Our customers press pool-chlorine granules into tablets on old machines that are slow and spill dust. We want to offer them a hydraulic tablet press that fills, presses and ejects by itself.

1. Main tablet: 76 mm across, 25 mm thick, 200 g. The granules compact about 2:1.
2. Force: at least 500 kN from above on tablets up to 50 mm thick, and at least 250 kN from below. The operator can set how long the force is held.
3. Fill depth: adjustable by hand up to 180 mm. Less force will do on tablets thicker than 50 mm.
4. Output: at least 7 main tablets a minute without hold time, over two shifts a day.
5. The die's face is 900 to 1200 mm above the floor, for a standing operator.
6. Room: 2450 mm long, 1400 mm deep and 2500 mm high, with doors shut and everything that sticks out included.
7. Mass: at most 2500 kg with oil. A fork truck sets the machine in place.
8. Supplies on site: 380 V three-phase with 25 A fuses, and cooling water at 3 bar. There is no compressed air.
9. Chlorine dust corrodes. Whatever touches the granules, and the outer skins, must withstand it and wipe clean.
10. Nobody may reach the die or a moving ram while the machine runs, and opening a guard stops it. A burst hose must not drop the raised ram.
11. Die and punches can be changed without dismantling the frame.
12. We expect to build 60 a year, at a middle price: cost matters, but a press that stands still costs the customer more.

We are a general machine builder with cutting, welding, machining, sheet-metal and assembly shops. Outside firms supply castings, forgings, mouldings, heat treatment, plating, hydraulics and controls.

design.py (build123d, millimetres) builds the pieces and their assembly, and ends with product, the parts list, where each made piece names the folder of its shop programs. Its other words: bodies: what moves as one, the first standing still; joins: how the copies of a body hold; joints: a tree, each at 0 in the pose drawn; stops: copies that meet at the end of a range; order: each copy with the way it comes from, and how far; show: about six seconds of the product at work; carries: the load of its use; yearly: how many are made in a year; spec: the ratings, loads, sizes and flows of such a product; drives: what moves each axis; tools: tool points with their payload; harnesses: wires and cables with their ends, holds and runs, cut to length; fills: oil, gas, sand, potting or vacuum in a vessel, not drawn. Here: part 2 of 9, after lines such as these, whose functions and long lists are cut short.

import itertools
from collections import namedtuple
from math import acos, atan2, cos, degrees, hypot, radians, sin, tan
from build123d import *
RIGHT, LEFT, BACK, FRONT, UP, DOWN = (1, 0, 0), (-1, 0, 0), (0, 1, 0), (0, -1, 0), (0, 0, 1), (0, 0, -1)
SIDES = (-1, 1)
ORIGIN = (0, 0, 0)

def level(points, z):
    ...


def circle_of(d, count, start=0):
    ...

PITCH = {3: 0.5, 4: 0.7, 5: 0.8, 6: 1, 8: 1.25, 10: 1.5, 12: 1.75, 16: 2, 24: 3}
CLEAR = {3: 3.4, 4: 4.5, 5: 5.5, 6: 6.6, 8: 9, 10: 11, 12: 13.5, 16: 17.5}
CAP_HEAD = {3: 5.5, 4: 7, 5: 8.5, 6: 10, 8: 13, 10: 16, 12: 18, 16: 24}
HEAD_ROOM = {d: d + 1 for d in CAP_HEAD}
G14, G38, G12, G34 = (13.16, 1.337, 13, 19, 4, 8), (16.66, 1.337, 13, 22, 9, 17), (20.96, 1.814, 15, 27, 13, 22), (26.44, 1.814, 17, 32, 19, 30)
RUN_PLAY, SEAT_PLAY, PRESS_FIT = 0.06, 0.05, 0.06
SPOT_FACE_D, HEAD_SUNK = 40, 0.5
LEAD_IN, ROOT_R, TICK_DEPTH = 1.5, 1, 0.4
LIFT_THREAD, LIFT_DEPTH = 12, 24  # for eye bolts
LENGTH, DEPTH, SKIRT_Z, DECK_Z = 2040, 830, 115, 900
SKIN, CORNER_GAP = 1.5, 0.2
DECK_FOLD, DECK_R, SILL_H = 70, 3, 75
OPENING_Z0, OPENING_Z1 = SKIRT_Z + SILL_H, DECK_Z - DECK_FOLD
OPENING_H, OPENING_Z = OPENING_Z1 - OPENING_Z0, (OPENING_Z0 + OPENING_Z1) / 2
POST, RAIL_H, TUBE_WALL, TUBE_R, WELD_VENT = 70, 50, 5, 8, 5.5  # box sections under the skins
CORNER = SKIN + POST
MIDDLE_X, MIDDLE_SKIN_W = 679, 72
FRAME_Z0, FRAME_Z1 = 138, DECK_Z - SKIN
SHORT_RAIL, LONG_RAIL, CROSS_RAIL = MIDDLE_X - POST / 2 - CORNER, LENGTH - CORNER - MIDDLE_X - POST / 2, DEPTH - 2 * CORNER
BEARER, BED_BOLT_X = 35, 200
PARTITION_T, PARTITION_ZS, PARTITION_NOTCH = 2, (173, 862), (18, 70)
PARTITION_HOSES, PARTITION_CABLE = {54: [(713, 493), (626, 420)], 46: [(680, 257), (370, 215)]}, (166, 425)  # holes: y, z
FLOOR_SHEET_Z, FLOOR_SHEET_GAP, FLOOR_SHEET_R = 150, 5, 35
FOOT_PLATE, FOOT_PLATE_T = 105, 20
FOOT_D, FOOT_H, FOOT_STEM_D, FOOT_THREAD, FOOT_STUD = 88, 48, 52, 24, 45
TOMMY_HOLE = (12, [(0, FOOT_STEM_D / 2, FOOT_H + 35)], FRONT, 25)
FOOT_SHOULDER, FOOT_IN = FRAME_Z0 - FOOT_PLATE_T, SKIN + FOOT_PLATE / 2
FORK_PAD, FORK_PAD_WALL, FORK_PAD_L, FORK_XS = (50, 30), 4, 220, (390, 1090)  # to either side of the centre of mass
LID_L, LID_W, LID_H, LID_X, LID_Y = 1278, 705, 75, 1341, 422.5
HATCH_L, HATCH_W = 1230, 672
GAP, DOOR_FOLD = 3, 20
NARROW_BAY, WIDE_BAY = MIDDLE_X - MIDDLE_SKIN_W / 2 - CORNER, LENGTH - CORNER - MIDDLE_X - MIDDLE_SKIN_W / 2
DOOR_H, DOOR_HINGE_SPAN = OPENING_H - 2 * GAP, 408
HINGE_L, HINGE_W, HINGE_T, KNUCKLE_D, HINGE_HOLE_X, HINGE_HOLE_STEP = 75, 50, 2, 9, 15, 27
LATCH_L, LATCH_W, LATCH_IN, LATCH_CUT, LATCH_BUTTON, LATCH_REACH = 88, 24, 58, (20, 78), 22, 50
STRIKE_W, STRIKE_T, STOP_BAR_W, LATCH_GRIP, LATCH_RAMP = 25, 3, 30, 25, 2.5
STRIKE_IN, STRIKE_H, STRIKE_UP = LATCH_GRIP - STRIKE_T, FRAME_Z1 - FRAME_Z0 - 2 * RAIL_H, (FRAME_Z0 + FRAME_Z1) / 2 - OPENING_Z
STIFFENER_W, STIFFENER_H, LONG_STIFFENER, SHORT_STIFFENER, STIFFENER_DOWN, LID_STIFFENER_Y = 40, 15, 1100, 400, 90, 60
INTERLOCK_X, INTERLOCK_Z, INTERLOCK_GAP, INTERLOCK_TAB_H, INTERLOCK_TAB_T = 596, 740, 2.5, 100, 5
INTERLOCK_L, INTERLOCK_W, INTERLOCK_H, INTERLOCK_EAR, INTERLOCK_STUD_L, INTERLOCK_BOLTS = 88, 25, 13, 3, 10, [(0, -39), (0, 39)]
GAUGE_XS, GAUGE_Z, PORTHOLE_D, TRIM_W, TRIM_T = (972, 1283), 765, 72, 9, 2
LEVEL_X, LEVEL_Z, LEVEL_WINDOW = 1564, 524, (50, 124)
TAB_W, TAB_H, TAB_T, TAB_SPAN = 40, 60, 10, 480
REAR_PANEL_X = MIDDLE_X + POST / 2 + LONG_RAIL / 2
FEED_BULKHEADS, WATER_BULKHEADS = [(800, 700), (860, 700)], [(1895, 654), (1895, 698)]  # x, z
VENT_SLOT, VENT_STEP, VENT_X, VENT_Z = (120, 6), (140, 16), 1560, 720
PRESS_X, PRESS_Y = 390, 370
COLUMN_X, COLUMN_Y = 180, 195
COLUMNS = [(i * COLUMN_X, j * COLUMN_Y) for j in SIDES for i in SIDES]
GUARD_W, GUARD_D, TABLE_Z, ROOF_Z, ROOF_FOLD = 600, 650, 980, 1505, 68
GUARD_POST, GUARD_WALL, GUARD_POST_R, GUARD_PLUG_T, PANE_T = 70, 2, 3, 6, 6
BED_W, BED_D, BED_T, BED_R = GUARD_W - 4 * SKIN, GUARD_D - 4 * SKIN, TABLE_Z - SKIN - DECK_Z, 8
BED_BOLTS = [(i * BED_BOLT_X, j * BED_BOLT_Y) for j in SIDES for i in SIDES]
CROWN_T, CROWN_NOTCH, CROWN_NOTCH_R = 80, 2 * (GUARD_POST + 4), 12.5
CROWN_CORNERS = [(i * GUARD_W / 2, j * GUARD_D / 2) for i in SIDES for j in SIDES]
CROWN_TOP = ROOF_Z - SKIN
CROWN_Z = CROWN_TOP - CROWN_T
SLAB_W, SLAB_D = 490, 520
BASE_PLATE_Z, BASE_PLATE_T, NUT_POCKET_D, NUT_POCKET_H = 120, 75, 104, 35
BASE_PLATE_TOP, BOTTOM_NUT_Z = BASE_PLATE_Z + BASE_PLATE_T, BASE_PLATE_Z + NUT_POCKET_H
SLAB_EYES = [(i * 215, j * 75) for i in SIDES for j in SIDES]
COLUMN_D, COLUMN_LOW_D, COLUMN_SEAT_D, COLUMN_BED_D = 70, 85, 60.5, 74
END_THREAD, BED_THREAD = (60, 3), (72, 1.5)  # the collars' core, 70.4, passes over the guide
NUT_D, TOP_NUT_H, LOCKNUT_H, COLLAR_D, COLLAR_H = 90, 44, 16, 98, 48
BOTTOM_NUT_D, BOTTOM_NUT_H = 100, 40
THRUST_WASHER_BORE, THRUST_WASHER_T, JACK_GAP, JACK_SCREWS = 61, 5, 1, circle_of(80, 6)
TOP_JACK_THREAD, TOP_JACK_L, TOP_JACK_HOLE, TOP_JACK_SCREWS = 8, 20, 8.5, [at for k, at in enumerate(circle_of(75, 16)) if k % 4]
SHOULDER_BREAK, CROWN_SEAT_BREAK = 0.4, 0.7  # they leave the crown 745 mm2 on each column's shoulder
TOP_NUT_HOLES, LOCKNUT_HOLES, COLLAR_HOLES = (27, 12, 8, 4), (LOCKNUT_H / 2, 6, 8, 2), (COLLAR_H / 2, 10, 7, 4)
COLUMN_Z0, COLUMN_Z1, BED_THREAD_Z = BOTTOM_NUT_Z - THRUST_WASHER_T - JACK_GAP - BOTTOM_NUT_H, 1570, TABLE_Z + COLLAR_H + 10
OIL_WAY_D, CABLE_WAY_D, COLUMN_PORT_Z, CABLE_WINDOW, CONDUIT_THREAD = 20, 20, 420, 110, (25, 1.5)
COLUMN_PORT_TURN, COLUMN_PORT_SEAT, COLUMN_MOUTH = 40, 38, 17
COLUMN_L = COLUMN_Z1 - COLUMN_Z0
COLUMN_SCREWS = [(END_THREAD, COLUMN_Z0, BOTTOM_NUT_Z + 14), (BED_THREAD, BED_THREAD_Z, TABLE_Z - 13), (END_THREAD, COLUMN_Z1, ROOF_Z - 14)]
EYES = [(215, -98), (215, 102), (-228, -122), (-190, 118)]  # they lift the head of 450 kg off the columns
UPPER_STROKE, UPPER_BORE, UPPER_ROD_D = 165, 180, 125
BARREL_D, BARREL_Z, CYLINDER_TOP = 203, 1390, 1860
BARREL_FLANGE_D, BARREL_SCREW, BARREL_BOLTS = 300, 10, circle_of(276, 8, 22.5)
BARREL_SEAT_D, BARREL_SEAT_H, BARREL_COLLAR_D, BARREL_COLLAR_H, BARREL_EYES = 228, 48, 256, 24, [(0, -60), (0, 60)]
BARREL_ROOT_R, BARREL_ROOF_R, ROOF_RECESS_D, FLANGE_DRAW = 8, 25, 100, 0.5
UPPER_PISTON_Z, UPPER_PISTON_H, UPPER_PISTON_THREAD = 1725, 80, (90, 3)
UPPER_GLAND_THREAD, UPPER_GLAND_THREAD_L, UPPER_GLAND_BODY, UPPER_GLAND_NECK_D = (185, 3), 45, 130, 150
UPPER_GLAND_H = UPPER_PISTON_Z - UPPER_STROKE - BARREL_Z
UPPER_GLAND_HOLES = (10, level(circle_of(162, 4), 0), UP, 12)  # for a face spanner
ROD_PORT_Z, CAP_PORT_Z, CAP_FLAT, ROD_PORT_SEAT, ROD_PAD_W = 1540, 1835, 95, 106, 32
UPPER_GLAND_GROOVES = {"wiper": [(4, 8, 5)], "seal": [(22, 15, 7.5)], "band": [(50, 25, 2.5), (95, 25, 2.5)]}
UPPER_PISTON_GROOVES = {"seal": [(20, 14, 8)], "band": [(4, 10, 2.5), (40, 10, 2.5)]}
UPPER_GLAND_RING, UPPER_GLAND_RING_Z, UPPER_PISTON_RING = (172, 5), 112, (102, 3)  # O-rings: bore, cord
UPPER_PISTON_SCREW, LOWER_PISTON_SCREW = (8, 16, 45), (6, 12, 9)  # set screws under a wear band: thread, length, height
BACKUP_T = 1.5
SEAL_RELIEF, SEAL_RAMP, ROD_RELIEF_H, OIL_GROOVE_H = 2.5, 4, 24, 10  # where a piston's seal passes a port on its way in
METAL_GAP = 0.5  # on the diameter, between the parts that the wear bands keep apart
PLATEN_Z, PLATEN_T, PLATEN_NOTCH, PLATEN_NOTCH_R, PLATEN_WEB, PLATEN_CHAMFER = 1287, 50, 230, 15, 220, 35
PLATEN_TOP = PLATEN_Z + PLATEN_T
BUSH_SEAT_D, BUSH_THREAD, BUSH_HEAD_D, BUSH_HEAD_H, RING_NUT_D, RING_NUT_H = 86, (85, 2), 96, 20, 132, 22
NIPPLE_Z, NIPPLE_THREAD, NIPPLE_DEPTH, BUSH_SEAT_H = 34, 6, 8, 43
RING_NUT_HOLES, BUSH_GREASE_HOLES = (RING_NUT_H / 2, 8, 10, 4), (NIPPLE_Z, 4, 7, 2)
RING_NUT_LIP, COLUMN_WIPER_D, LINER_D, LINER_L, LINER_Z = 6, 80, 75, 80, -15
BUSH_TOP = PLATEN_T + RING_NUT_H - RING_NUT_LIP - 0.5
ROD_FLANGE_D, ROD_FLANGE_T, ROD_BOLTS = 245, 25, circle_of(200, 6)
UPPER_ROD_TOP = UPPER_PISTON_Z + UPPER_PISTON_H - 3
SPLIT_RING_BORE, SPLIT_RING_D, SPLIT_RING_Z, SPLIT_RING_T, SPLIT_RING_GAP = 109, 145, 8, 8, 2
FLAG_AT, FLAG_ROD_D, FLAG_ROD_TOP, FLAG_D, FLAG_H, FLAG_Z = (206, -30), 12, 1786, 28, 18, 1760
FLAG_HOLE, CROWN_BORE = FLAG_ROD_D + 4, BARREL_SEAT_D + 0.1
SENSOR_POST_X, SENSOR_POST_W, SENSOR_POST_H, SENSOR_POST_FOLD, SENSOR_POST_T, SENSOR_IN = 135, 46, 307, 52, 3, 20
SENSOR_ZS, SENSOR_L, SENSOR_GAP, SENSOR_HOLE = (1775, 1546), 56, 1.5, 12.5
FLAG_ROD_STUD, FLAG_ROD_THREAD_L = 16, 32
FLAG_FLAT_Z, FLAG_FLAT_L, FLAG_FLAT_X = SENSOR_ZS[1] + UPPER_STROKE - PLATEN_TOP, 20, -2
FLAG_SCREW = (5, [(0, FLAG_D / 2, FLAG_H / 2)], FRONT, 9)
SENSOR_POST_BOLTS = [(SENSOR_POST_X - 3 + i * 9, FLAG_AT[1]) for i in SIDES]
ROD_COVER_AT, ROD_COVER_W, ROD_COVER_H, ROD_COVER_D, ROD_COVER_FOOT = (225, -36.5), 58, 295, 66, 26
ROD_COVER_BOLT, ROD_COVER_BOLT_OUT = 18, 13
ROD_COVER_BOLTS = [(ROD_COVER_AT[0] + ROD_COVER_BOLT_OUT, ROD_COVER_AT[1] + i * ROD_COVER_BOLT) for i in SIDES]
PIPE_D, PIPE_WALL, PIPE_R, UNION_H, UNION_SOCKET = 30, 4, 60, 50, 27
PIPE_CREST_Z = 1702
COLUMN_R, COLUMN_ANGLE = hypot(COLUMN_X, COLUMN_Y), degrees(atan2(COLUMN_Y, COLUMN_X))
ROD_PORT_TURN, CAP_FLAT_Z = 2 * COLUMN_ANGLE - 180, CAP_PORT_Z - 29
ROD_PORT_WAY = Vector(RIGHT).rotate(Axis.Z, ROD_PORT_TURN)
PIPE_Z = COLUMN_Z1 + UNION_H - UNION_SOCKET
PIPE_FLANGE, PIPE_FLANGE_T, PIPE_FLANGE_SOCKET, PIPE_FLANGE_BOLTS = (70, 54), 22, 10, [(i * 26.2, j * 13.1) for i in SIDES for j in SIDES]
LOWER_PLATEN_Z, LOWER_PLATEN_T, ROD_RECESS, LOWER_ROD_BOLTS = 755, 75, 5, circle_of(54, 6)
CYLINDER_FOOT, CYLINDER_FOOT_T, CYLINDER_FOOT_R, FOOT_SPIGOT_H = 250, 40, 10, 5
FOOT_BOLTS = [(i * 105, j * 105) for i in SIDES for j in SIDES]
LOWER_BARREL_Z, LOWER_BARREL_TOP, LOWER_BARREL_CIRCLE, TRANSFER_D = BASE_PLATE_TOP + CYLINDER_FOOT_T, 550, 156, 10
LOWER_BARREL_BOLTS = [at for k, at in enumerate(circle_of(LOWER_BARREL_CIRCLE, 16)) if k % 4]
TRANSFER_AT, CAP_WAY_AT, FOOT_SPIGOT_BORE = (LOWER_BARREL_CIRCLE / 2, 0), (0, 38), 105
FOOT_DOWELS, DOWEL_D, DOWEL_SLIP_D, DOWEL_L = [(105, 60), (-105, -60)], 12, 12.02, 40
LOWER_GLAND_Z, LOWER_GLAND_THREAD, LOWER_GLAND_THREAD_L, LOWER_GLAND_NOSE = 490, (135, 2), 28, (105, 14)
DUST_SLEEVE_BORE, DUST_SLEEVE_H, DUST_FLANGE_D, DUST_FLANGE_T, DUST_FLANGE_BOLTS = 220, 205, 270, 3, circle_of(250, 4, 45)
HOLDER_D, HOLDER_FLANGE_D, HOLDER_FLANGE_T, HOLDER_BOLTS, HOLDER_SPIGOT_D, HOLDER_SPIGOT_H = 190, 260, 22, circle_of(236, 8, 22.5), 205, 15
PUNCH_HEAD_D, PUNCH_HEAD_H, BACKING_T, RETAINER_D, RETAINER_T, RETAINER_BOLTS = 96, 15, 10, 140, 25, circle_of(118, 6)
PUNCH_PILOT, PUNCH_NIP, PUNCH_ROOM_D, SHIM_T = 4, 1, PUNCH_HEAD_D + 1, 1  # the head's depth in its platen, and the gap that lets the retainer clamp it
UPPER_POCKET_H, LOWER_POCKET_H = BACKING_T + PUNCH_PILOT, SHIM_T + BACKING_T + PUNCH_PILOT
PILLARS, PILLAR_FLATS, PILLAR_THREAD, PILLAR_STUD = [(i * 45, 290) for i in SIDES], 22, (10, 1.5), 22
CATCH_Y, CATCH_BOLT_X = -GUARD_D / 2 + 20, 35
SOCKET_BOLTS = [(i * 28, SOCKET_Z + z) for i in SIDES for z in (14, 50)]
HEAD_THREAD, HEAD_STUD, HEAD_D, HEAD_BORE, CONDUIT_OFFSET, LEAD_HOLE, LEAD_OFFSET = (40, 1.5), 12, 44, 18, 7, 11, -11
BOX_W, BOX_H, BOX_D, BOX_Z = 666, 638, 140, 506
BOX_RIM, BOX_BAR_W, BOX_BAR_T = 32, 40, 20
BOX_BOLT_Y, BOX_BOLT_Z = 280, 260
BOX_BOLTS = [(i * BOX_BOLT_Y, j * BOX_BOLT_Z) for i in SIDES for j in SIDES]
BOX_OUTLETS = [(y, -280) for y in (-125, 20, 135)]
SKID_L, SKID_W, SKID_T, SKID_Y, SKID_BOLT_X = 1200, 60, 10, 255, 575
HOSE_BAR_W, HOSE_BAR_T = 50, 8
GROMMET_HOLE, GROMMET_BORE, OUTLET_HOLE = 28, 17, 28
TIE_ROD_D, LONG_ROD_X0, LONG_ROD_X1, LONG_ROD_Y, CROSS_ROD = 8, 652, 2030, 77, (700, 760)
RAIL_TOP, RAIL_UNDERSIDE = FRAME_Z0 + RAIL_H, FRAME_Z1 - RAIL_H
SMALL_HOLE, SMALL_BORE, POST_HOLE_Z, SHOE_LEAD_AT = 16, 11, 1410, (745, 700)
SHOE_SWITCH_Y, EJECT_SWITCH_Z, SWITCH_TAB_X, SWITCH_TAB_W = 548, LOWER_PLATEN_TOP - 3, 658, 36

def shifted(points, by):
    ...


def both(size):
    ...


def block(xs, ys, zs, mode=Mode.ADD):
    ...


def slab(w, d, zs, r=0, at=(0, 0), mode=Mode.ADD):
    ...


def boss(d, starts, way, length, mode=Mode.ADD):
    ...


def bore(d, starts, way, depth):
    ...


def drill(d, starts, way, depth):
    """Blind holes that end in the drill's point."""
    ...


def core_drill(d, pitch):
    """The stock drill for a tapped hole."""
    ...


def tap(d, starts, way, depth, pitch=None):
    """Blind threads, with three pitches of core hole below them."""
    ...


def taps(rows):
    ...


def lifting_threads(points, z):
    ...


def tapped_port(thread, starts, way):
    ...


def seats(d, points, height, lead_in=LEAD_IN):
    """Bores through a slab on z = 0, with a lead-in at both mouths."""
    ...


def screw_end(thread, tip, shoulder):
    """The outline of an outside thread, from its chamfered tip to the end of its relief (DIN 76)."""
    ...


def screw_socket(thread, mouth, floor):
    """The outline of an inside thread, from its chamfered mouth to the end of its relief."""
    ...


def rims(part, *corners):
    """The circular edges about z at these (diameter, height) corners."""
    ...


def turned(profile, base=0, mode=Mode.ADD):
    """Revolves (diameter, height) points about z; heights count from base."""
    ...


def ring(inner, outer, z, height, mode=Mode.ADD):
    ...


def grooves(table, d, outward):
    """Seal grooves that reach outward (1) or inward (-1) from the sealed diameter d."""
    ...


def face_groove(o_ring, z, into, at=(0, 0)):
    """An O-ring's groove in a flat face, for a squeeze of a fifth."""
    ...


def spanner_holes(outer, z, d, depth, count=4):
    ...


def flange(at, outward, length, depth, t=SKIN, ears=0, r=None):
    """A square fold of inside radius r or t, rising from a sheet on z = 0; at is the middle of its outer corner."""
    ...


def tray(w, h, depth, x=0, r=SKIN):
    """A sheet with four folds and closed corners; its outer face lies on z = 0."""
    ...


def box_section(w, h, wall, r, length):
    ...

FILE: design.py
def plate(w, h, t, r=0, holes=(), d=0):
    with BuildPart() as part:
        slab(w, h, (0, t), r)
        if holes:
            bore(d, level(holes, 0), UP, t)
    return part.part


def tube(inner, outer, length):
    with BuildPart() as part:
        ring(inner, outer, 0, length)
    return part.part


def round_nut(thread, outer, height, holes=None):
    with BuildPart() as part:
        ring(thread[0], outer, 0, height)
        chamfer(part.edges().filter_by(GeomType.CIRCLE), LEAD_IN)
        if holes:
            spanner_holes(outer, *holes)
    return part.part


# ---- Base frame


def frame_post(hinge_side=0):
    with BuildPart() as part:
        box_section(POST, POST, TUBE_WALL, TUBE_R, FRAME_Z1 - DECK_R - FRAME_Z0)
        if hinge_side:
            x = hinge_side * (POST / 2 + GAP / 2 - HINGE_HOLE_X)
            bore(4, [(x, -POST / 2, OPENING_Z - FRAME_Z0 + z) for z in hinge_holes(DOOR_HINGE_SPAN)], BACK, TUBE_WALL)
    return part.part


def hinge_holes(span):
    return [i * span / 2 + k * HINGE_HOLE_STEP for i in SIDES for k in (-1, 0, 1)]


def make_frame_post():
    return frame_post()


def make_left_hinge_post():
    return frame_post(1)


def make_right_hinge_post():
    return frame_post(-1)


def frame_rail(length, tapped=()):
    with BuildPart() as part:
        box_section(POST, RAIL_H, TUBE_WALL, TUBE_R, length)
        bore(WELD_VENT, [(0, -RAIL_H / 2, POST / 2)], BACK, TUBE_WALL)
        if tapped:
            bore(10, [(0, RAIL_H / 2, z) for z in tapped], FRONT, TUBE_WALL)
    return part.part


def make_short_rail():
    return frame_rail(SHORT_RAIL)


def make_long_rail():
    return frame_rail(LONG_RAIL)


def make_cross_rail():
    return frame_rail(CROSS_RAIL)


def make_tank_bearer():
    return frame_rail(CROSS_RAIL, [CROSS_RAIL / 2 + j * SKID_Y for j in SIDES])


def make_fork_pad():
    """The machine is lifted on four of these, which keep forks or lifting beams off the sills and the press."""
    with BuildPart() as part:
        box_section(*FORK_PAD, FORK_PAD_WALL, TUBE_R, FORK_PAD_L)
    return part.part


def make_bed_bearer():
    with BuildPart() as part:
        block((0, SHORT_RAIL), both(BEARER), (0, BEARER))
        bore(CLEAR[12], [(PRESS_X - CORNER + i * BED_BOLT_X, 0, 0) for i in SIDES], UP, BEARER)
    return part.part


def make_box_bar():
    foot = FRAME_Z0 + RAIL_H
    with BuildPart() as part:
        block((-BOX_BAR_T, 0), both(BOX_BAR_W), (0, FRAME_Z1 - RAIL_H - foot))
        bore(8, [(0, 0, BOX_Z - foot + j * BOX_BOLT_Z) for j in SIDES], LEFT, BOX_BAR_T)
    return part.part


def rod(d, length):
    with BuildPart() as part:
        boss(d, [ORIGIN], UP, length)
    return part.part


def make_long_cable_rod():
    return rod(TIE_ROD_D, LONG_ROD_X1 - LONG_ROD_X0)


def make_cross_cable_rod():
    return rod(TIE_ROD_D, CROSS_RAIL)


def make_upright_cable_rod():
    return rod(TIE_ROD_D, RAIL_UNDERSIDE - RAIL_TOP)


def make_switch_tab():
    with BuildPart() as part:
        block(both(SWITCH_TAB_W), (-SWITCH_TAB_W / 2, RAIL_UNDERSIDE - EJECT_SWITCH_Z), (0, SENSOR_POST_T))
        bore(SENSOR_HOLE, [ORIGIN], UP, SENSOR_POST_T)
    return part.part


def make_interlock_tab():
    """The switch's lead is laid in through the slot."""
    with BuildPart() as part:
        block((-INTERLOCK_W, MIDDLE_X - POST / 2 - INTERLOCK_X), both(INTERLOCK_TAB_H), (0, INTERLOCK_TAB_T))
        fillet(part.edges().filter_by(Axis.Z).group_by(Axis.X)[0], TUBE_R)
        bore(4, level(INTERLOCK_BOLTS, 0), UP, INTERLOCK_TAB_T)
        with BuildSketch(), Locations((-INTERLOCK_W, 0)):
            SlotCenterToCenter(2 * INTERLOCK_W, SMALL_HOLE)
        extrude(amount=INTERLOCK_TAB_T, mode=Mode.SUBTRACT)
    return part.part


def make_partition():
    """Shuts the lower ram off from the tank's bay, whose door and lid may be open while the pump runs. x runs back, y up."""
    notch_w, notch_h = PARTITION_NOTCH
    with BuildPart() as part:
        block((CORNER + 1, DEPTH - CORNER - 1), PARTITION_ZS, (0, PARTITION_T))
        for d, points in (*PARTITION_HOSES.items(), (OUTLET_HOLE, [PARTITION_CABLE]), (2 * SENSOR_HOLE, [(PRESS_Y, EJECT_SWITCH_Z)])):
            bore(d, level(points, 0), UP, PARTITION_T)
        for edge in (CORNER, DEPTH - CORNER):
            slab(2 * notch_w, notch_h, (0, PARTITION_T), TUBE_R, (edge, INTERLOCK_Z), Mode.SUBTRACT)
    return part.part


def make_floor_sheet():
    """Keeps arms out from below. The base plate is lowered through its opening, which runs out to the right."""
    with BuildPart() as part:
        block((CORNER, MIDDLE_X - POST / 2), (CORNER, DEPTH - CORNER), (0, PARTITION_T))
        slab(2 * SLAB_W, SLAB_D + 2 * FLOOR_SHEET_GAP, (0, PARTITION_T), FLOOR_SHEET_R, (PRESS_X + SLAB_W / 2 - FLOOR_SHEET_GAP, PRESS_Y), Mode.SUBTRACT)
    return part.part


def make_hose_bar():
    return plate(HOSE_BAR_T, HOSE_BAR_W, RAIL_UNDERSIDE - RAIL_TOP)


def make_foot_plate():
    return plate(FOOT_PLATE, FOOT_PLATE, FOOT_PLATE_T, TUBE_R, [(0, 0)], FOOT_THREAD)


def make_door_strike():
    return plate(STRIKE_W, STRIKE_H, STRIKE_T)


def make_short_stop_bar():
    return plate(SHORT_RAIL - 2 * STRIKE_W, STOP_BAR_W, STRIKE_T)


def make_long_stop_bar():
    return plate(LONG_RAIL - 2 * STRIKE_W, STOP_BAR_W, STRIKE_T)


def make_panel_tab():
    return plate(TAB_W, TAB_H, TAB_T, 0, [(0, 0)], 6)


def make_foot():
    tip = FOOT_SHOULDER + FOOT_STUD
    with BuildPart() as part:
        turned([(0, tip), *screw_end((FOOT_THREAD, PITCH[FOOT_THREAD]), tip, FOOT_SHOULDER), (FOOT_STEM_D, FOOT_SHOULDER), (FOOT_STEM_D, FOOT_H + 3), (FOOT_D - 10, FOOT_H + 3),
                (FOOT_D, FOOT_H - 2), (FOOT_D, 2), (FOOT_D - 4, 0), (0, 0)])
        fillet(rims(part, (FOOT_STEM_D, FOOT_H + 3)), 2)
        chamfer(rims(part, (FOOT_STEM_D, FOOT_SHOULDER)), 1)
        drill(*TOMMY_HOLE)
    return part.part


# ---- Skins, doors and panels


def make_deck():
    """Lies face down: its y runs toward the front."""
    def on_deck(points):
        return [(x - LENGTH / 2, DEPTH / 2 - y) for x, y in points]

    press, hatch = on_deck([(PRESS_X, PRESS_Y), (LID_X, LID_Y)])
    with BuildPart() as part:
        tray(LENGTH, DEPTH, DECK_FOLD, r=DECK_R)
        slab(SLAB_W + 10, SLAB_D + 6, (0, SKIN), 5, press, Mode.SUBTRACT)
        slab(HATCH_L, HATCH_W, (0, SKIN), 20, hatch, Mode.SUBTRACT)
        bore(CLEAR[12], level(on_deck(shifted(BED_BOLTS, (PRESS_X, PRESS_Y))), 0), UP, SKIN)
    return part.part


def make_lid_peg():
    """Plug-welded to the deck through its bore."""
    with BuildPart() as part:
        turned([(6, 0), (14, 0), (14, 11), (10, 15), (6, 15)])
    return part.part


def corner_skin(hinge_side=0):
    height = OPENING_Z1 - SKIRT_Z
    with BuildPart() as part:
        block((2 * SKIN, CORNER), both(height), (0, SKIN))
        flange((0, 0), LEFT, height, CORNER)
        if hinge_side:
            bore(CLEAR[4], [(CORNER + GAP / 2 - HINGE_HOLE_X, y - hinge_side * SILL_H / 2, 0) for y in hinge_holes(DOOR_HINGE_SPAN)], UP, SKIN)
    return part.part


def make_corner_skin():
    return corner_skin()


def make_left_hinge_skin():
    return corner_skin(1)


def make_right_hinge_skin():
    return corner_skin(-1)


def make_middle_skin():
    return plate(MIDDLE_SKIN_W, OPENING_H, SKIN)


def make_long_sill():
    return plate(LENGTH - 2 * CORNER, SILL_H, SKIN)


def make_end_sill():
    return plate(CROSS_RAIL, SILL_H, SKIN)


def make_end_sheet():
    with BuildPart() as part:
        block(both(CROSS_RAIL), (SKIRT_Z - BOX_Z, OPENING_Z1 - BOX_Z), (0, SKIN))
        bore(CLEAR[8], level(BOX_BOLTS, 0), UP, SKIN)
        bore(OUTLET_HOLE, level(BOX_OUTLETS, 0), UP, SKIN)
    return part.part


def fixed_panel(bay):
    slab(bay - 2 * GAP, DOOR_H - 4 * SKIN, (0, SKIN))
    for side in SIDES:
        flange((0, side * DOOR_H / 2), (0, side, 0), bay - 2 * GAP, DOOR_FOLD)
    bore(CLEAR[6], level(panel_tabs(bay), 0), UP, SKIN)


def panel_tabs(bay):
    return [(i * (bay - TAB_W) / 2, j * TAB_SPAN / 2) for i in SIDES for j in SIDES]


def make_end_panel():
    with BuildPart() as part:
        fixed_panel(CROSS_RAIL)
    return part.part


def make_rear_panel():
    def on_panel(points):
        return [(x - REAR_PANEL_X, z - OPENING_Z, 0) for x, z in points]

    with BuildPart() as part:
        fixed_panel(LONG_RAIL)
        bore(GROMMET_HOLE, on_panel(FEED_BULKHEADS), UP, SKIN)
        bore(SMALL_HOLE, on_panel([SHOE_LEAD_AT]), UP, SKIN)
        bore(21.5, on_panel(WATER_BULKHEADS), UP, SKIN)
        with BuildSketch(), Locations(*on_panel([(VENT_X, VENT_Z)])), GridLocations(*VENT_STEP, 4, 8):
            SlotOverall(*VENT_SLOT)
        extrude(amount=SKIN, mode=Mode.SUBTRACT)
    return part.part


def latch_x(bay):
    return bay - 1.5 * GAP - LATCH_IN


def door(bay, height):
    """x runs from the hinge line to the latch, z into the cabinet."""
    tray(bay - 2 * GAP, height, DOOR_FOLD, (bay - GAP) / 2)
    bore(CLEAR[4], [(HINGE_HOLE_X, y, 0) for y in hinge_holes(DOOR_HINGE_SPAN)], UP, SKIN)
    slab(*LATCH_CUT, (0, SKIN), 1, (latch_x(bay), 0), Mode.SUBTRACT)


def on_wide_door(x, z):
    return (LENGTH - CORNER - GAP / 2 - x, z - OPENING_Z)


def make_narrow_door():
    with BuildPart() as part:
        door(NARROW_BAY, DOOR_H)
    return part.part


def make_wide_door():
    with BuildPart() as part:
        door(WIDE_BAY, DOOR_H)
        bore(PORTHOLE_D, level([on_wide_door(x, GAUGE_Z) for x in GAUGE_XS], 0), UP, SKIN)
        slab(*LEVEL_WINDOW, (0, SKIN), 1, on_wide_door(LEVEL_X, LEVEL_Z), Mode.SUBTRACT)
    return part.part


def stiffener(length):
    with BuildPart() as part:
        slab(length, STIFFENER_W - 4 * SKIN, (0, SKIN))
        for side in SIDES:
            flange((0, side * STIFFENER_W / 2), (0, side, 0), length, STIFFENER_H)
    return part.part


def make_long_stiffener():
    return stiffener(LONG_STIFFENER)


def make_short_stiffener():
    return stiffener(SHORT_STIFFENER)


def make_gauge_trim():
    return tube(PORTHOLE_D, PORTHOLE_D + 2 * TRIM_W, TRIM_T)


def make_level_trim():
    with BuildPart() as part:
        slab(*(size + 2 * TRIM_W for size in LEVEL_WINDOW), (0, TRIM_T), 2)
        slab(*LEVEL_WINDOW, (0, TRIM_T), 1, mode=Mode.SUBTRACT)
    return part.part


def make_lid():
    with BuildPart() as part:
        tray(LID_L, LID_W, LID_H)
    return part.part


# ---- Press frame


COLUMN_TOP, COLUMN_PORT = (0, 0, COLUMN_L), (COLUMN_PORT_SEAT, 0, COLUMN_PORT_Z - COLUMN_Z0)
OIL_WAY, CABLE_WAY = ((d, [COLUMN_TOP], DOWN, COLUMN_Z1 - COLUMN_PORT_Z + past) for d, past in ((OIL_WAY_D, 15), (CABLE_WAY_D, 0)))
WINDOW_W, WINDOW_FLOOR = CABLE_WAY_D + 7, -CABLE_WAY_D / 2 - 1
JACK_THREADS = (12, level(JACK_SCREWS, BOTTOM_NUT_H), DOWN, BOTTOM_NUT_H)
TOP_JACK_THREADS = (TOP_JACK_THREAD, level(TOP_JACK_SCREWS, 0), UP, TOP_JACK_L)
TOP_JACK_WELLS = (TOP_JACK_HOLE, level(TOP_JACK_SCREWS, TOP_NUT_H), DOWN, TOP_NUT_H - TOP_JACK_L)


def column():
    seat, bed, low, high = COLUMN_SEAT_D - SEAT_PLAY, COLUMN_BED_D - SEAT_PLAY, COLUMN_LOW_D - RUN_PLAY, COLUMN_D - RUN_PLAY
    foot, middle, head = (screw_end(*screw) for screw in COLUMN_SCREWS)
    foot_z, middle_z, head_z = (z for _, _, z in COLUMN_SCREWS)
    with BuildPart() as part:
        turned([(0, COLUMN_Z0), *foot, (seat - 1.5, foot_z), (seat, foot_z + 4), (seat, BASE_PLATE_TOP), (low - 2, BASE_PLATE_TOP), (low, BASE_PLATE_TOP + 1),
                (low, DECK_Z - 3), (low - 1.5, DECK_Z), (bed, DECK_Z), (bed, middle_z - 3), (bed - 2, middle_z), *middle[:1:-1], (BED_THREAD[0], BED_THREAD_Z - 1), (high, BED_THREAD_Z),
                (high, CROWN_Z - 3), (high - 2 * SHOULDER_BREAK, CROWN_Z), (seat, CROWN_Z), (seat, head_z - 4), (seat - 1.5, head_z), *head[::-1], (0, COLUMN_Z1)], COLUMN_Z0)
        fillet(rims(part, *[(d, z - COLUMN_Z0) for d, z in ((seat, BASE_PLATE_TOP), (bed, DECK_Z), (seat, CROWN_Z))]), ROOT_R)
        for end, ((_, pitch), _, _) in zip((foot, middle, head), COLUMN_SCREWS):
            fillet(rims(part, *[(d, z - COLUMN_Z0) for d, z in end[-2:]]), pitch / 2)
    return part.part


def make_plain_column():
    with BuildPart() as part:
        add(column())
        tap(LIFT_THREAD, [COLUMN_TOP], DOWN, LIFT_DEPTH)
    return part.part


def make_oil_column():
    """Carries oil from a port in the cabinet up to the top cylinder."""
    side = [COLUMN_PORT]
    with BuildPart() as part:
        add(column())
        drill(*OIL_WAY)
        tapped_port(G34, [COLUMN_TOP], DOWN)
        bore(SPOT_FACE_D, side, RIGHT, 10)
        drill(G34[4], side, LEFT, COLUMN_PORT_SEAT)
        tapped_port(G34, side, LEFT)
    return part.part


def make_cable_column():
    """Carries the cables of the control box and the sensors down into the cabinet."""
    floor = COLUMN_L - COLUMN_MOUTH
    with BuildPart() as part:
        add(column())
        drill(*CABLE_WAY)
        turned([(0, COLUMN_L), *screw_socket(HEAD_THREAD, COLUMN_L, floor), (CABLE_WAY_D + 8, floor), (CABLE_WAY_D, floor - 7), (0, floor - 7)], mode=Mode.SUBTRACT)
        with BuildSketch(Plane.YZ.offset(WINDOW_FLOOR)), Locations(COLUMN_PORT[1:]):
            SlotOverall(CABLE_WINDOW, WINDOW_W, rotation=90)
        extrude(amount=COLUMN_LOW_D, mode=Mode.SUBTRACT)
    return part.part


def make_top_nut():
    """Its twelve jack screws lie under the locknut. At 11 N m with moly paste they clamp the crown on the column's shoulder with 190 kN, so that a stroke of 153 kN doesn't lift it."""
    with BuildPart() as part:
        add(round_nut(END_THREAD, NUT_D, TOP_NUT_H, TOP_NUT_HOLES))
        bore(*TOP_JACK_THREADS)
        drill(*TOP_JACK_WELLS)
    return part.part


def make_top_washer():
    return tube(THRUST_WASHER_BORE, NUT_D, THRUST_WASHER_T)


def make_top_locknut():
    return round_nut(END_THREAD, NUT_D, LOCKNUT_H, LOCKNUT_HOLES)


def make_bottom_nut():
    """Lies sunk in the base plate."""
    with BuildPart() as part:
        add(round_nut(END_THREAD, BOTTOM_NUT_D, BOTTOM_NUT_H))
        bore(*JACK_THREADS)
    return part.part


def make_thrust_washer():
    return tube(THRUST_WASHER_BORE, BOTTOM_NUT_D, THRUST_WASHER_T)


def make_bed_collar():
    return round_nut(BED_THREAD, COLLAR_D, COLLAR_H, COLLAR_HOLES)


# Blind threads, here and below: size, mouths, way and depth
BASE_PLATE_THREADS = [(16, level(FOOT_BOLTS, BASE_PLATE_T), DOWN, 30), lifting_threads(SLAB_EYES, BASE_PLATE_T)]
BED_THREADS = [(12, level(HOLDER_BOLTS, BED_T), DOWN, 26), (PILLAR_THREAD[0], level(PILLARS, BED_T), DOWN, PILLAR_STUD + 2), lifting_threads(SLAB_EYES, BED_T), (12, level(BED_BOLTS, 0), UP, 26)]
CROWN_THREADS = [
    lifting_threads(EYES, CROWN_T),
    (5, level(SENSOR_POST_BOLTS + ROD_COVER_BOLTS, CROWN_T), DOWN, 14),
    (8, [(x, GUARD_D / 2 - SKIN, z - CROWN_Z) for x, z in SOCKET_BOLTS], FRONT, 20),
    (BARREL_SCREW, level(BARREL_BOLTS, 0), UP, 26),
    (4, [(i * CATCH_BOLT_X, CATCH_Y, 0) for i in SIDES], UP, 10),
]
CROWN_SEAT = [(CROWN_BORE + 2 * BARREL_ROOT_R, 0), (CROWN_BORE, BARREL_ROOT_R), (CROWN_BORE, CROWN_T - LEAD_IN), (CROWN_BORE + 2 * LEAD_IN, CROWN_T)]


def make_base_plate():
    with BuildPart() as part:
        slab(SLAB_W, SLAB_D, (0, BASE_PLATE_T), 30)
        seats(COLUMN_SEAT_D, COLUMNS, BASE_PLATE_T)
        bore(NUT_POCKET_D, level(COLUMNS, 0), UP, NUT_POCKET_H)
        taps(BASE_PLATE_THREADS)
        bore(DOWEL_D, level(FOOT_DOWELS, 0), UP, BASE_PLATE_T)
    return part.part


def make_bed():
    with BuildPart() as part:
        slab(BED_W, BED_D, (0, BED_T), BED_R)
        seats(COLUMN_BED_D, COLUMNS, BED_T, ROOT_R)
        bore(HOLDER_SPIGOT_D, [ORIGIN], UP, BED_T)
        taps(BED_THREADS)
    return part.part


def make_crown():
    with BuildPart() as part:
        block(both(GUARD_W - 2 * PANE_T), (PANE_T - GUARD_D / 2, GUARD_D / 2 - SKIN), (0, CROWN_T))
        chamfer(part.edges().group_by(Axis.Z)[-1].sort_by(Axis.Y)[-1], LEAD_IN)
        for corner in CROWN_CORNERS:
            slab(CROWN_NOTCH, CROWN_NOTCH, (0, CROWN_T), CROWN_NOTCH_R, corner, Mode.SUBTRACT)
        seats(COLUMN_SEAT_D, COLUMNS, CROWN_T, CROWN_SEAT_BREAK)
        turned([(0, 0), *CROWN_SEAT, (0, CROWN_T)], mode=Mode.SUBTRACT)
        bore(FLAG_HOLE, level([FLAG_AT], 0), UP, CROWN_T)
        taps(CROWN_THREADS)
    return part.part


# ---- Upper cylinder and platen


BARREL_ROOF, CAP_PORT_H = UPPER_PISTON_Z + UPPER_PISTON_H - BARREL_Z, CAP_PORT_Z - BARREL_Z
ROD_PORT = ROD_PORT_WAY * ROD_PORT_SEAT + Vector(0, 0, ROD_PORT_Z - BARREL_Z)
CAP_WAYS = [(24, [(0, 0, BARREL_ROOF + 3)], UP, CAP_PORT_H - BARREL_ROOF + 1), (G34[4], [(CAP_FLAT, 0, CAP_PORT_H)], LEFT, CAP_FLAT)]
BARREL_THREADS = [(10, [(CAP_FLAT, y, CAP_PORT_H + z) for y, z in PIPE_FLANGE_BOLTS], LEFT, 20), lifting_threads(BARREL_EYES, CYLINDER_TOP - BARREL_Z)]
PLATEN_THREADS = [lifting_threads(SLAB_EYES, PLATEN_T), (FLAG_ROD_D, level([FLAG_AT], PLATEN_T), DOWN, FLAG_ROD_STUD + 4), (8, level(RETAINER_BOLTS, 0), UP, 18)]
GREASE_WAYS = [(core_drill(NIPPLE_THREAD, 1), [(i * COLUMN_X, j * SLAB_D / 2, NIPPLE_Z) for i in SIDES], (0, -j, 0), SLAB_D / 2 - COLUMN_Y - BUSH_SEAT_D / 2 + 2) for j in SIDES]


def seal_relief(d, z, height):
    """The outline of a bore where it is widened past the free size of the piston's seal, with a ramp at each side."""
    return [(d, z - SEAL_RAMP), (d + SEAL_RELIEF, z), (d + SEAL_RELIEF, z + height), (d, z + height + SEAL_RAMP)]


def port_pad(zs, turn, play=0, mode=Mode.ADD):
    """The flat for the rod port, with flanks that run out into the barrel. It passes through the crown's bore."""
    r, corner = BARREL_D / 2 + play, Vector(ROD_PORT_SEAT + play, ROD_PAD_W / 2)
    foot = (corner.normalized() * r).rotate(Axis.Z, degrees(acos(r / corner.length)))
    with BuildSketch(Plane.XY.offset(zs[0]).rotated((0, 0, turn))) as outline:
        Polygon((foot.X, -foot.Y), (corner.X, -corner.Y), (corner.X, corner.Y), (foot.X, foot.Y), align=None)
        Circle(r - 5, mode=Mode.SUBTRACT)
    extrude(outline.sketch, zs[1] - zs[0], mode=mode)


def make_upper_barrel():
    """Bored from the solid, with a collar that bears under the crown; wide radii at collar and roof bear the pulsing load. The cap port lies on x; the rod port faces the right rear column."""
    thread_z, roof, collar_z = BARREL_Z + UPPER_GLAND_THREAD_L, BARREL_Z + BARREL_ROOF, CROWN_Z - BARREL_COLLAR_H
    relief, relief_z = UPPER_BORE + 0.6, roof - BARREL_ROOF_R - 4
    with BuildPart() as part:
        turned([*screw_socket(UPPER_GLAND_THREAD, BARREL_Z, thread_z), (UPPER_BORE + 1.5, thread_z), (UPPER_BORE, thread_z + 4),
                *seal_relief(UPPER_BORE, ROD_PORT_Z - ROD_RELIEF_H / 2, ROD_RELIEF_H), (UPPER_BORE, relief_z), (relief, relief_z), (relief, roof),
                (ROOF_RECESS_D, roof), (ROOF_RECESS_D, roof + 3), (0, roof + 3), (0, CYLINDER_TOP), (BARREL_D - 6, CYLINDER_TOP), (BARREL_D, CYLINDER_TOP - 3), (BARREL_D, CROWN_TOP),
                (BARREL_SEAT_D, CROWN_Z + BARREL_SEAT_H), (BARREL_SEAT_D, CROWN_Z), (BARREL_COLLAR_D, CROWN_Z), (BARREL_COLLAR_D, collar_z), (BARREL_SEAT_D, collar_z), (BARREL_SEAT_D, BARREL_Z)], BARREL_Z)
        fillet(rims(part, (BARREL_SEAT_D, CROWN_Z - BARREL_Z)), BARREL_ROOT_R)
        fillet(rims(part, (relief, BARREL_ROOF)), BARREL_ROOF_R)
        chamfer(rims(part, (BARREL_SEAT_D, 0), (BARREL_COLLAR_D, collar_z - BARREL_Z)), 1)
        port_pad([ROD_PORT.Z + z for z in both(ROD_PAD_W)], ROD_PORT_TURN)
        bore(G12[0], [ROD_PORT], -ROD_PORT_WAY, ROD_PORT_SEAT - UPPER_BORE / 2)
        block((CAP_FLAT, BARREL_D), both(BARREL_D), (CAP_FLAT_Z - BARREL_Z, CYLINDER_TOP - BARREL_Z), Mode.SUBTRACT)
        for way in CAP_WAYS:
            drill(*way)
        taps(BARREL_THREADS)
    return part.part

def make_barrel_flange():
    """Its lip draws the barrel's collar up against the crown."""
    height, lip, inside, recess = CROWN_Z - FLANGE_DRAW - BARREL_Z, CROWN_Z - BARREL_COLLAR_H - BARREL_Z, BARREL_SEAT_D + 0.4, BARREL_COLLAR_D + 0.4
    with BuildPart() as part:
        turned([(inside, 0), (BARREL_FLANGE_D, 0), (BARREL_FLANGE_D, height), (recess, height), (recess, lip), (inside, lip)])
        chamfer(rims(part, (BARREL_FLANGE_D, 0), (inside, 0), (inside, lip), (recess, height)), 1)
        bore(CLEAR[BARREL_SCREW], level(BARREL_BOLTS, 0), UP, height)
        bore(CAP_HEAD[BARREL_SCREW] + 2, level(BARREL_BOLTS, 0), UP, HEAD_ROOM[BARREL_SCREW])
    return part.part


def make_upper_gland():
    inside, outside, thread = UPPER_ROD_D + METAL_GAP, UPPER_BORE - 0.1, UPPER_GLAND_THREAD[0]
    with BuildPart() as part:
        turned([(inside, 0), (thread - 4, 0), (thread, 2), (thread, UPPER_GLAND_THREAD_L - 1), (thread - 2, UPPER_GLAND_THREAD_L), (outside, UPPER_GLAND_THREAD_L), (outside, UPPER_GLAND_BODY - 4),
                (outside - 3, UPPER_GLAND_BODY), (UPPER_GLAND_NECK_D, UPPER_GLAND_BODY), (UPPER_GLAND_NECK_D, UPPER_GLAND_H), (inside, UPPER_GLAND_H)])
        chamfer(rims(part, (inside, 0), (inside, UPPER_GLAND_H), (UPPER_GLAND_NECK_D, UPPER_GLAND_H)), 1)
        grooves(UPPER_GLAND_GROOVES, UPPER_ROD_D, 1)
        o_ring_groove(UPPER_GLAND_RING, UPPER_GLAND_RING_Z, -1)
        drill(*UPPER_GLAND_HOLES)
    return part.part


def backup_z(o_ring, z, dry):
    """Where the back-up ring lies, above (1) or below (-1) the O-ring at z."""
    return z + dry * 0.65 * o_ring[1] - (dry < 0) * BACKUP_T


def o_ring_groove(o_ring, z, dry):
    d, cord = o_ring
    ring(d, d + 2 * cord, min(z - 0.65 * cord, backup_z(o_ring, z, dry)), 1.3 * cord + BACKUP_T, Mode.SUBTRACT)


def piston_holes(d, height, thread, rod_side, bevel):
    """For a face spanner, in the side away from the rod."""
    return (10, level(circle_of((d + thread[0]) / 2 + 1 - bevel, 2), height * (rod_side < 0)), (0, 0, rod_side), 10)


def piston(d, height, thread, table, o_ring, screw, rod_side, top_bevel=1):
    """A set screw under the wear band of the cap side locks it on the rod's thread."""
    size, length, z = screw
    with BuildPart() as part:
        ring(thread[0], d - METAL_GAP, 0, height)
        chamfer(rims(part, (thread[0], 0), (thread[0], height), (d - METAL_GAP, 0)), 1)
        chamfer(rims(part, (d - METAL_GAP, height)), top_bevel)
        grooves(table, d, -1)
        face_groove(o_ring, height * (rod_side > 0), -rod_side)
        drill(*piston_holes(d, height, thread, rod_side, top_bevel))
        bore(size, [(0, 0, z)], BACK, d)
        drill(CLEAR[size], [(0, d / 2, z)], FRONT, (d - thread[0]) / 2 - length - 4)
    return part.part


def make_upper_piston():
    return piston(UPPER_BORE, UPPER_PISTON_H, UPPER_PISTON_THREAD, UPPER_PISTON_GROOVES, UPPER_PISTON_RING, UPPER_PISTON_SCREW, -1, BARREL_ROOF_R)


def make_upper_rod():
    d, floor, wide = UPPER_ROD_D - RUN_PLAY, SPLIT_RING_BORE - 0.2, SPLIT_RING_T + 0.1
    end = screw_end(UPPER_PISTON_THREAD, UPPER_ROD_TOP, UPPER_PISTON_Z)
    with BuildPart() as part:
        turned([(0, UPPER_ROD_TOP), *end, (d - 2, UPPER_PISTON_Z), (d, UPPER_PISTON_Z - 1), (d, PLATEN_TOP + 4), (d - 3, PLATEN_TOP), (0, PLATEN_TOP)], PLATEN_TOP)
        ring(floor, UPPER_ROD_D, SPLIT_RING_Z, wide, Mode.SUBTRACT)
        fillet(rims(part, (floor, SPLIT_RING_Z), (floor, SPLIT_RING_Z + wide), (end[-1][0], UPPER_PISTON_Z - PLATEN_TOP)), ROOT_R)
        tap(LIFT_THREAD, [(0, 0, UPPER_ROD_TOP - PLATEN_TOP)], DOWN, LIFT_DEPTH)
    return part.part


def make_split_ring():
    with BuildPart() as part:
        ring(SPLIT_RING_BORE, SPLIT_RING_D - 0.2, 0, SPLIT_RING_T)
        chamfer(rims(part, (SPLIT_RING_BORE, 0), (SPLIT_RING_BORE, SPLIT_RING_T)), ROOT_R)
        block((-SPLIT_RING_D, SPLIT_RING_GAP / 2), both(SPLIT_RING_D), (0, SPLIT_RING_T), Mode.SUBTRACT)
    return part.part


def make_rod_flange():
    with BuildPart() as part:
        ring(UPPER_ROD_D + 0.3, ROD_FLANGE_D, 0, ROD_FLANGE_T)
        chamfer(part.edges().group_by(Axis.Z)[-1].sort_by(SortBy.RADIUS)[-1], 2)
        bore(SPLIT_RING_D, [ORIGIN], UP, SPLIT_RING_Z + SPLIT_RING_T)
        bore(16, level(ROD_BOLTS, 0), UP, ROD_FLANGE_T)
    return part.part


def make_upper_platen():
    with BuildPart() as part:
        with BuildSketch() as outline:
            Rectangle(SLAB_W, SLAB_D)
            chamfer(outline.vertices(), PLATEN_CHAMFER)
            with Locations(*[(0, j * SLAB_D / 2) for j in SIDES]):
                RectangleRounded(PLATEN_NOTCH, SLAB_D - PLATEN_WEB, PLATEN_NOTCH_R, mode=Mode.SUBTRACT)
        extrude(amount=PLATEN_T)
        seats(BUSH_SEAT_D, COLUMNS, PLATEN_T, ROOT_R)
        bore(PUNCH_ROOM_D, [ORIGIN], UP, UPPER_POCKET_H)
        bore(CLEAR[16], level(ROD_BOLTS, 0), UP, PLATEN_T)
        bore(CAP_HEAD[16] + 2, level(ROD_BOLTS, 0), UP, HEAD_ROOM[16])
        taps(PLATEN_THREADS)
        for d, mouths, way, depth in GREASE_WAYS:
            bore(d, mouths, way, depth)
            bore(NIPPLE_THREAD, mouths, way, NIPPLE_DEPTH)
    return part.part


def make_upper_bush():
    """Grease runs from the nipple round its groove, and through two holes to the liner."""
    seat = BUSH_SEAT_D - SEAT_PLAY
    with BuildPart() as part:
        turned([(LINER_D, BUSH_TOP - 2), (LINER_D + 1, BUSH_TOP), *screw_end(BUSH_THREAD, BUSH_TOP, BUSH_SEAT_H), (seat - 1, BUSH_SEAT_H), (seat, BUSH_SEAT_H - 2), (seat, 0), (BUSH_HEAD_D, 0),
                (BUSH_HEAD_D, 8 - BUSH_HEAD_H), (BUSH_HEAD_D - 14, -BUSH_HEAD_H), (COLUMN_D + 1, -BUSH_HEAD_H), (COLUMN_D + 1, LINER_Z), (LINER_D, LINER_Z)])
        ring(BUSH_SEAT_D - 3, BUSH_SEAT_D, NIPPLE_Z - 3, 6, Mode.SUBTRACT)
        spanner_holes(BUSH_SEAT_D, *BUSH_GREASE_HOLES)
    return part.part


def make_ring_nut():
    """Draws the bush into the platen; its lip carries the wiper."""
    floor, lip = RING_NUT_H - RING_NUT_LIP, RING_NUT_H - 2
    with BuildPart() as part:
        turned([*screw_socket(BUSH_THREAD, 0, floor), (COLUMN_WIPER_D, floor), (COLUMN_WIPER_D, lip), (COLUMN_D + 1, lip), (COLUMN_D + 1, RING_NUT_H), (RING_NUT_D, RING_NUT_H), (RING_NUT_D, 0)])
        chamfer(rims(part, (RING_NUT_D, RING_NUT_H)), 1.5)
        spanner_holes(RING_NUT_D, *RING_NUT_HOLES)
    return part.part


def make_flag_rod():
    """The lower switch loses the rod at the flat, when the ram is at the end of its stroke."""
    top = FLAG_ROD_TOP - PLATEN_TOP
    with BuildPart() as part:
        boss(FLAG_ROD_D, [(0, 0, top)], DOWN, top + FLAG_ROD_STUD)
        chamfer(part.edges().filter_by(GeomType.CIRCLE), 1)
        block((-FLAG_ROD_D, FLAG_FLAT_X), both(FLAG_ROD_D), [FLAG_FLAT_Z + z for z in both(FLAG_FLAT_L)], Mode.SUBTRACT)
    return part.part


def make_flag():
    with BuildPart() as part:
        ring(FLAG_ROD_D + 0.1, FLAG_D, 0, FLAG_H)
        bore(*FLAG_SCREW)
    return part.part


def make_sensor_post():
    t, half = SENSOR_POST_T, SENSOR_POST_W / 2
    with BuildPart() as part:
        block((-half, half - 2 * t), (2 * t, SENSOR_POST_H), (0, t))
        flange((half, SENSOR_POST_H / 2 + t), RIGHT, SENSOR_POST_H - 2 * t, SENSOR_POST_FOLD, t)
        flange((-t, 0), FRONT, SENSOR_POST_W - 2 * t, SENSOR_POST_FOLD, t)
        with BuildSketch(Plane.YZ.offset(half)), Locations(*[(z - ROOF_Z, SENSOR_IN) for z in SENSOR_ZS]):
            SlotCenterToCenter(20, SENSOR_HOLE)
        extrude(amount=-t, mode=Mode.SUBTRACT)
        bore(CLEAR[5], [(x - SENSOR_POST_X, 0, SENSOR_IN) for x, _ in SENSOR_POST_BOLTS], BACK, t)
    return part.part


def make_rod_cover():
    """Closes the flag rod in against the sensor post. Lies on its outer side: x runs toward the front, y up, z to the post; the foot is folded outward."""
    flat = ROD_COVER_W - 4 * SKIN
    with BuildPart() as foot:
        flange((0, 0), BACK, flat, ROD_COVER_FOOT)
    with BuildPart() as part:
        block(both(flat), (2 * SKIN, ROD_COVER_H - 2 * SKIN), (0, SKIN))
        for side in SIDES:
            flange((side * ROD_COVER_W / 2, ROD_COVER_H / 2), (side, 0, 0), ROD_COVER_H - 4 * SKIN, ROD_COVER_D, ears=SKIN - CORNER_GAP)
        flange((0, ROD_COVER_H), BACK, flat, ROD_COVER_D, ears=2 * SKIN)
        with Locations(Pos(0, 0, SKIN) * Rot(180, 0, 0)):
            add(foot.part)
        bore(CLEAR[5], [(i * ROD_COVER_BOLT, 0, -ROD_COVER_BOLT_OUT) for i in SIDES], BACK, SKIN)
    return part.part


def swept_tube(path, outer, inner):
    with BuildSketch(Plane(path @ 0, z_dir=path % 0)) as section:
        Circle(outer / 2)
        Circle(inner / 2, mode=Mode.SUBTRACT)
    sweep(section.sketch, path)


def make_return_pipe():
    """From the right rear column over to the rod side of the cylinder."""
    rise, drop = PIPE_CREST_Z - PIPE_R - PIPE_Z, ROD_PORT_Z + UNION_H - UNION_SOCKET - PIPE_Z
    with BuildPart() as part:
        with BuildLine(Plane.XZ) as path:
            Line((0, 0), (0, rise))
            ThreePointArc((0, rise), (-PIPE_R, rise + PIPE_R), (-2 * PIPE_R, rise))
            Line((-2 * PIPE_R, rise), (-2 * PIPE_R, drop))
        swept_tube(path.wire(), PIPE_D, PIPE_D - 2 * PIPE_WALL)
    return part.part


def make_pressure_pipe():
    """From the left rear column up to the cap."""
    height = CAP_PORT_Z - PIPE_Z
    with BuildPart() as part:
        with BuildLine(Plane.XZ) as path:
            FilletPolyline((0, 0), (0, height), (CAP_FLAT + PIPE_FLANGE_T - PIPE_FLANGE_SOCKET - COLUMN_R, height), radius=PIPE_R)
        swept_tube(path.wire(), PIPE_D, PIPE_D - 2 * PIPE_WALL)
    return part.part


# ---- Lower cylinder, fill stop and platen


FOOT_RISERS = [(d, level([at], CYLINDER_FOOT_T), DOWN, CYLINDER_FOOT_T / 2 + 2) for d, at in ((G34[4], CAP_WAY_AT), (TRANSFER_D, TRANSFER_AT))]
FOOT_PORTS = [(G34[4], [(-way[0] * CYLINDER_FOOT / 2, -way[1] * CYLINDER_FOOT / 2, CYLINDER_FOOT_T / 2)], way, CYLINDER_FOOT / 2 - sum(at) + 4) for way, at in ((FRONT, CAP_WAY_AT), (LEFT, TRANSFER_AT))]
TRANSFER_WAY = (TRANSFER_D, level([TRANSFER_AT], 0), UP, LOWER_GLAND_Z + 13 - LOWER_BARREL_Z)
BARREL_FOOT_THREADS = (12, level(LOWER_BARREL_BOLTS, 0), UP, 26)
LOWER_ROD_THREADS = (12, level(LOWER_ROD_BOLTS, LOWER_PLATEN_Z + ROD_RECESS - LOWER_GLAND_Z), DOWN, 26)
LOWER_PLATEN_THREADS = [lifting_threads(SLAB_EYES, LOWER_PLATEN_T), (8, level(RETAINER_BOLTS, LOWER_PLATEN_T), DOWN, 18), (6, level(DUST_FLANGE_BOLTS, 0), UP, 15)]
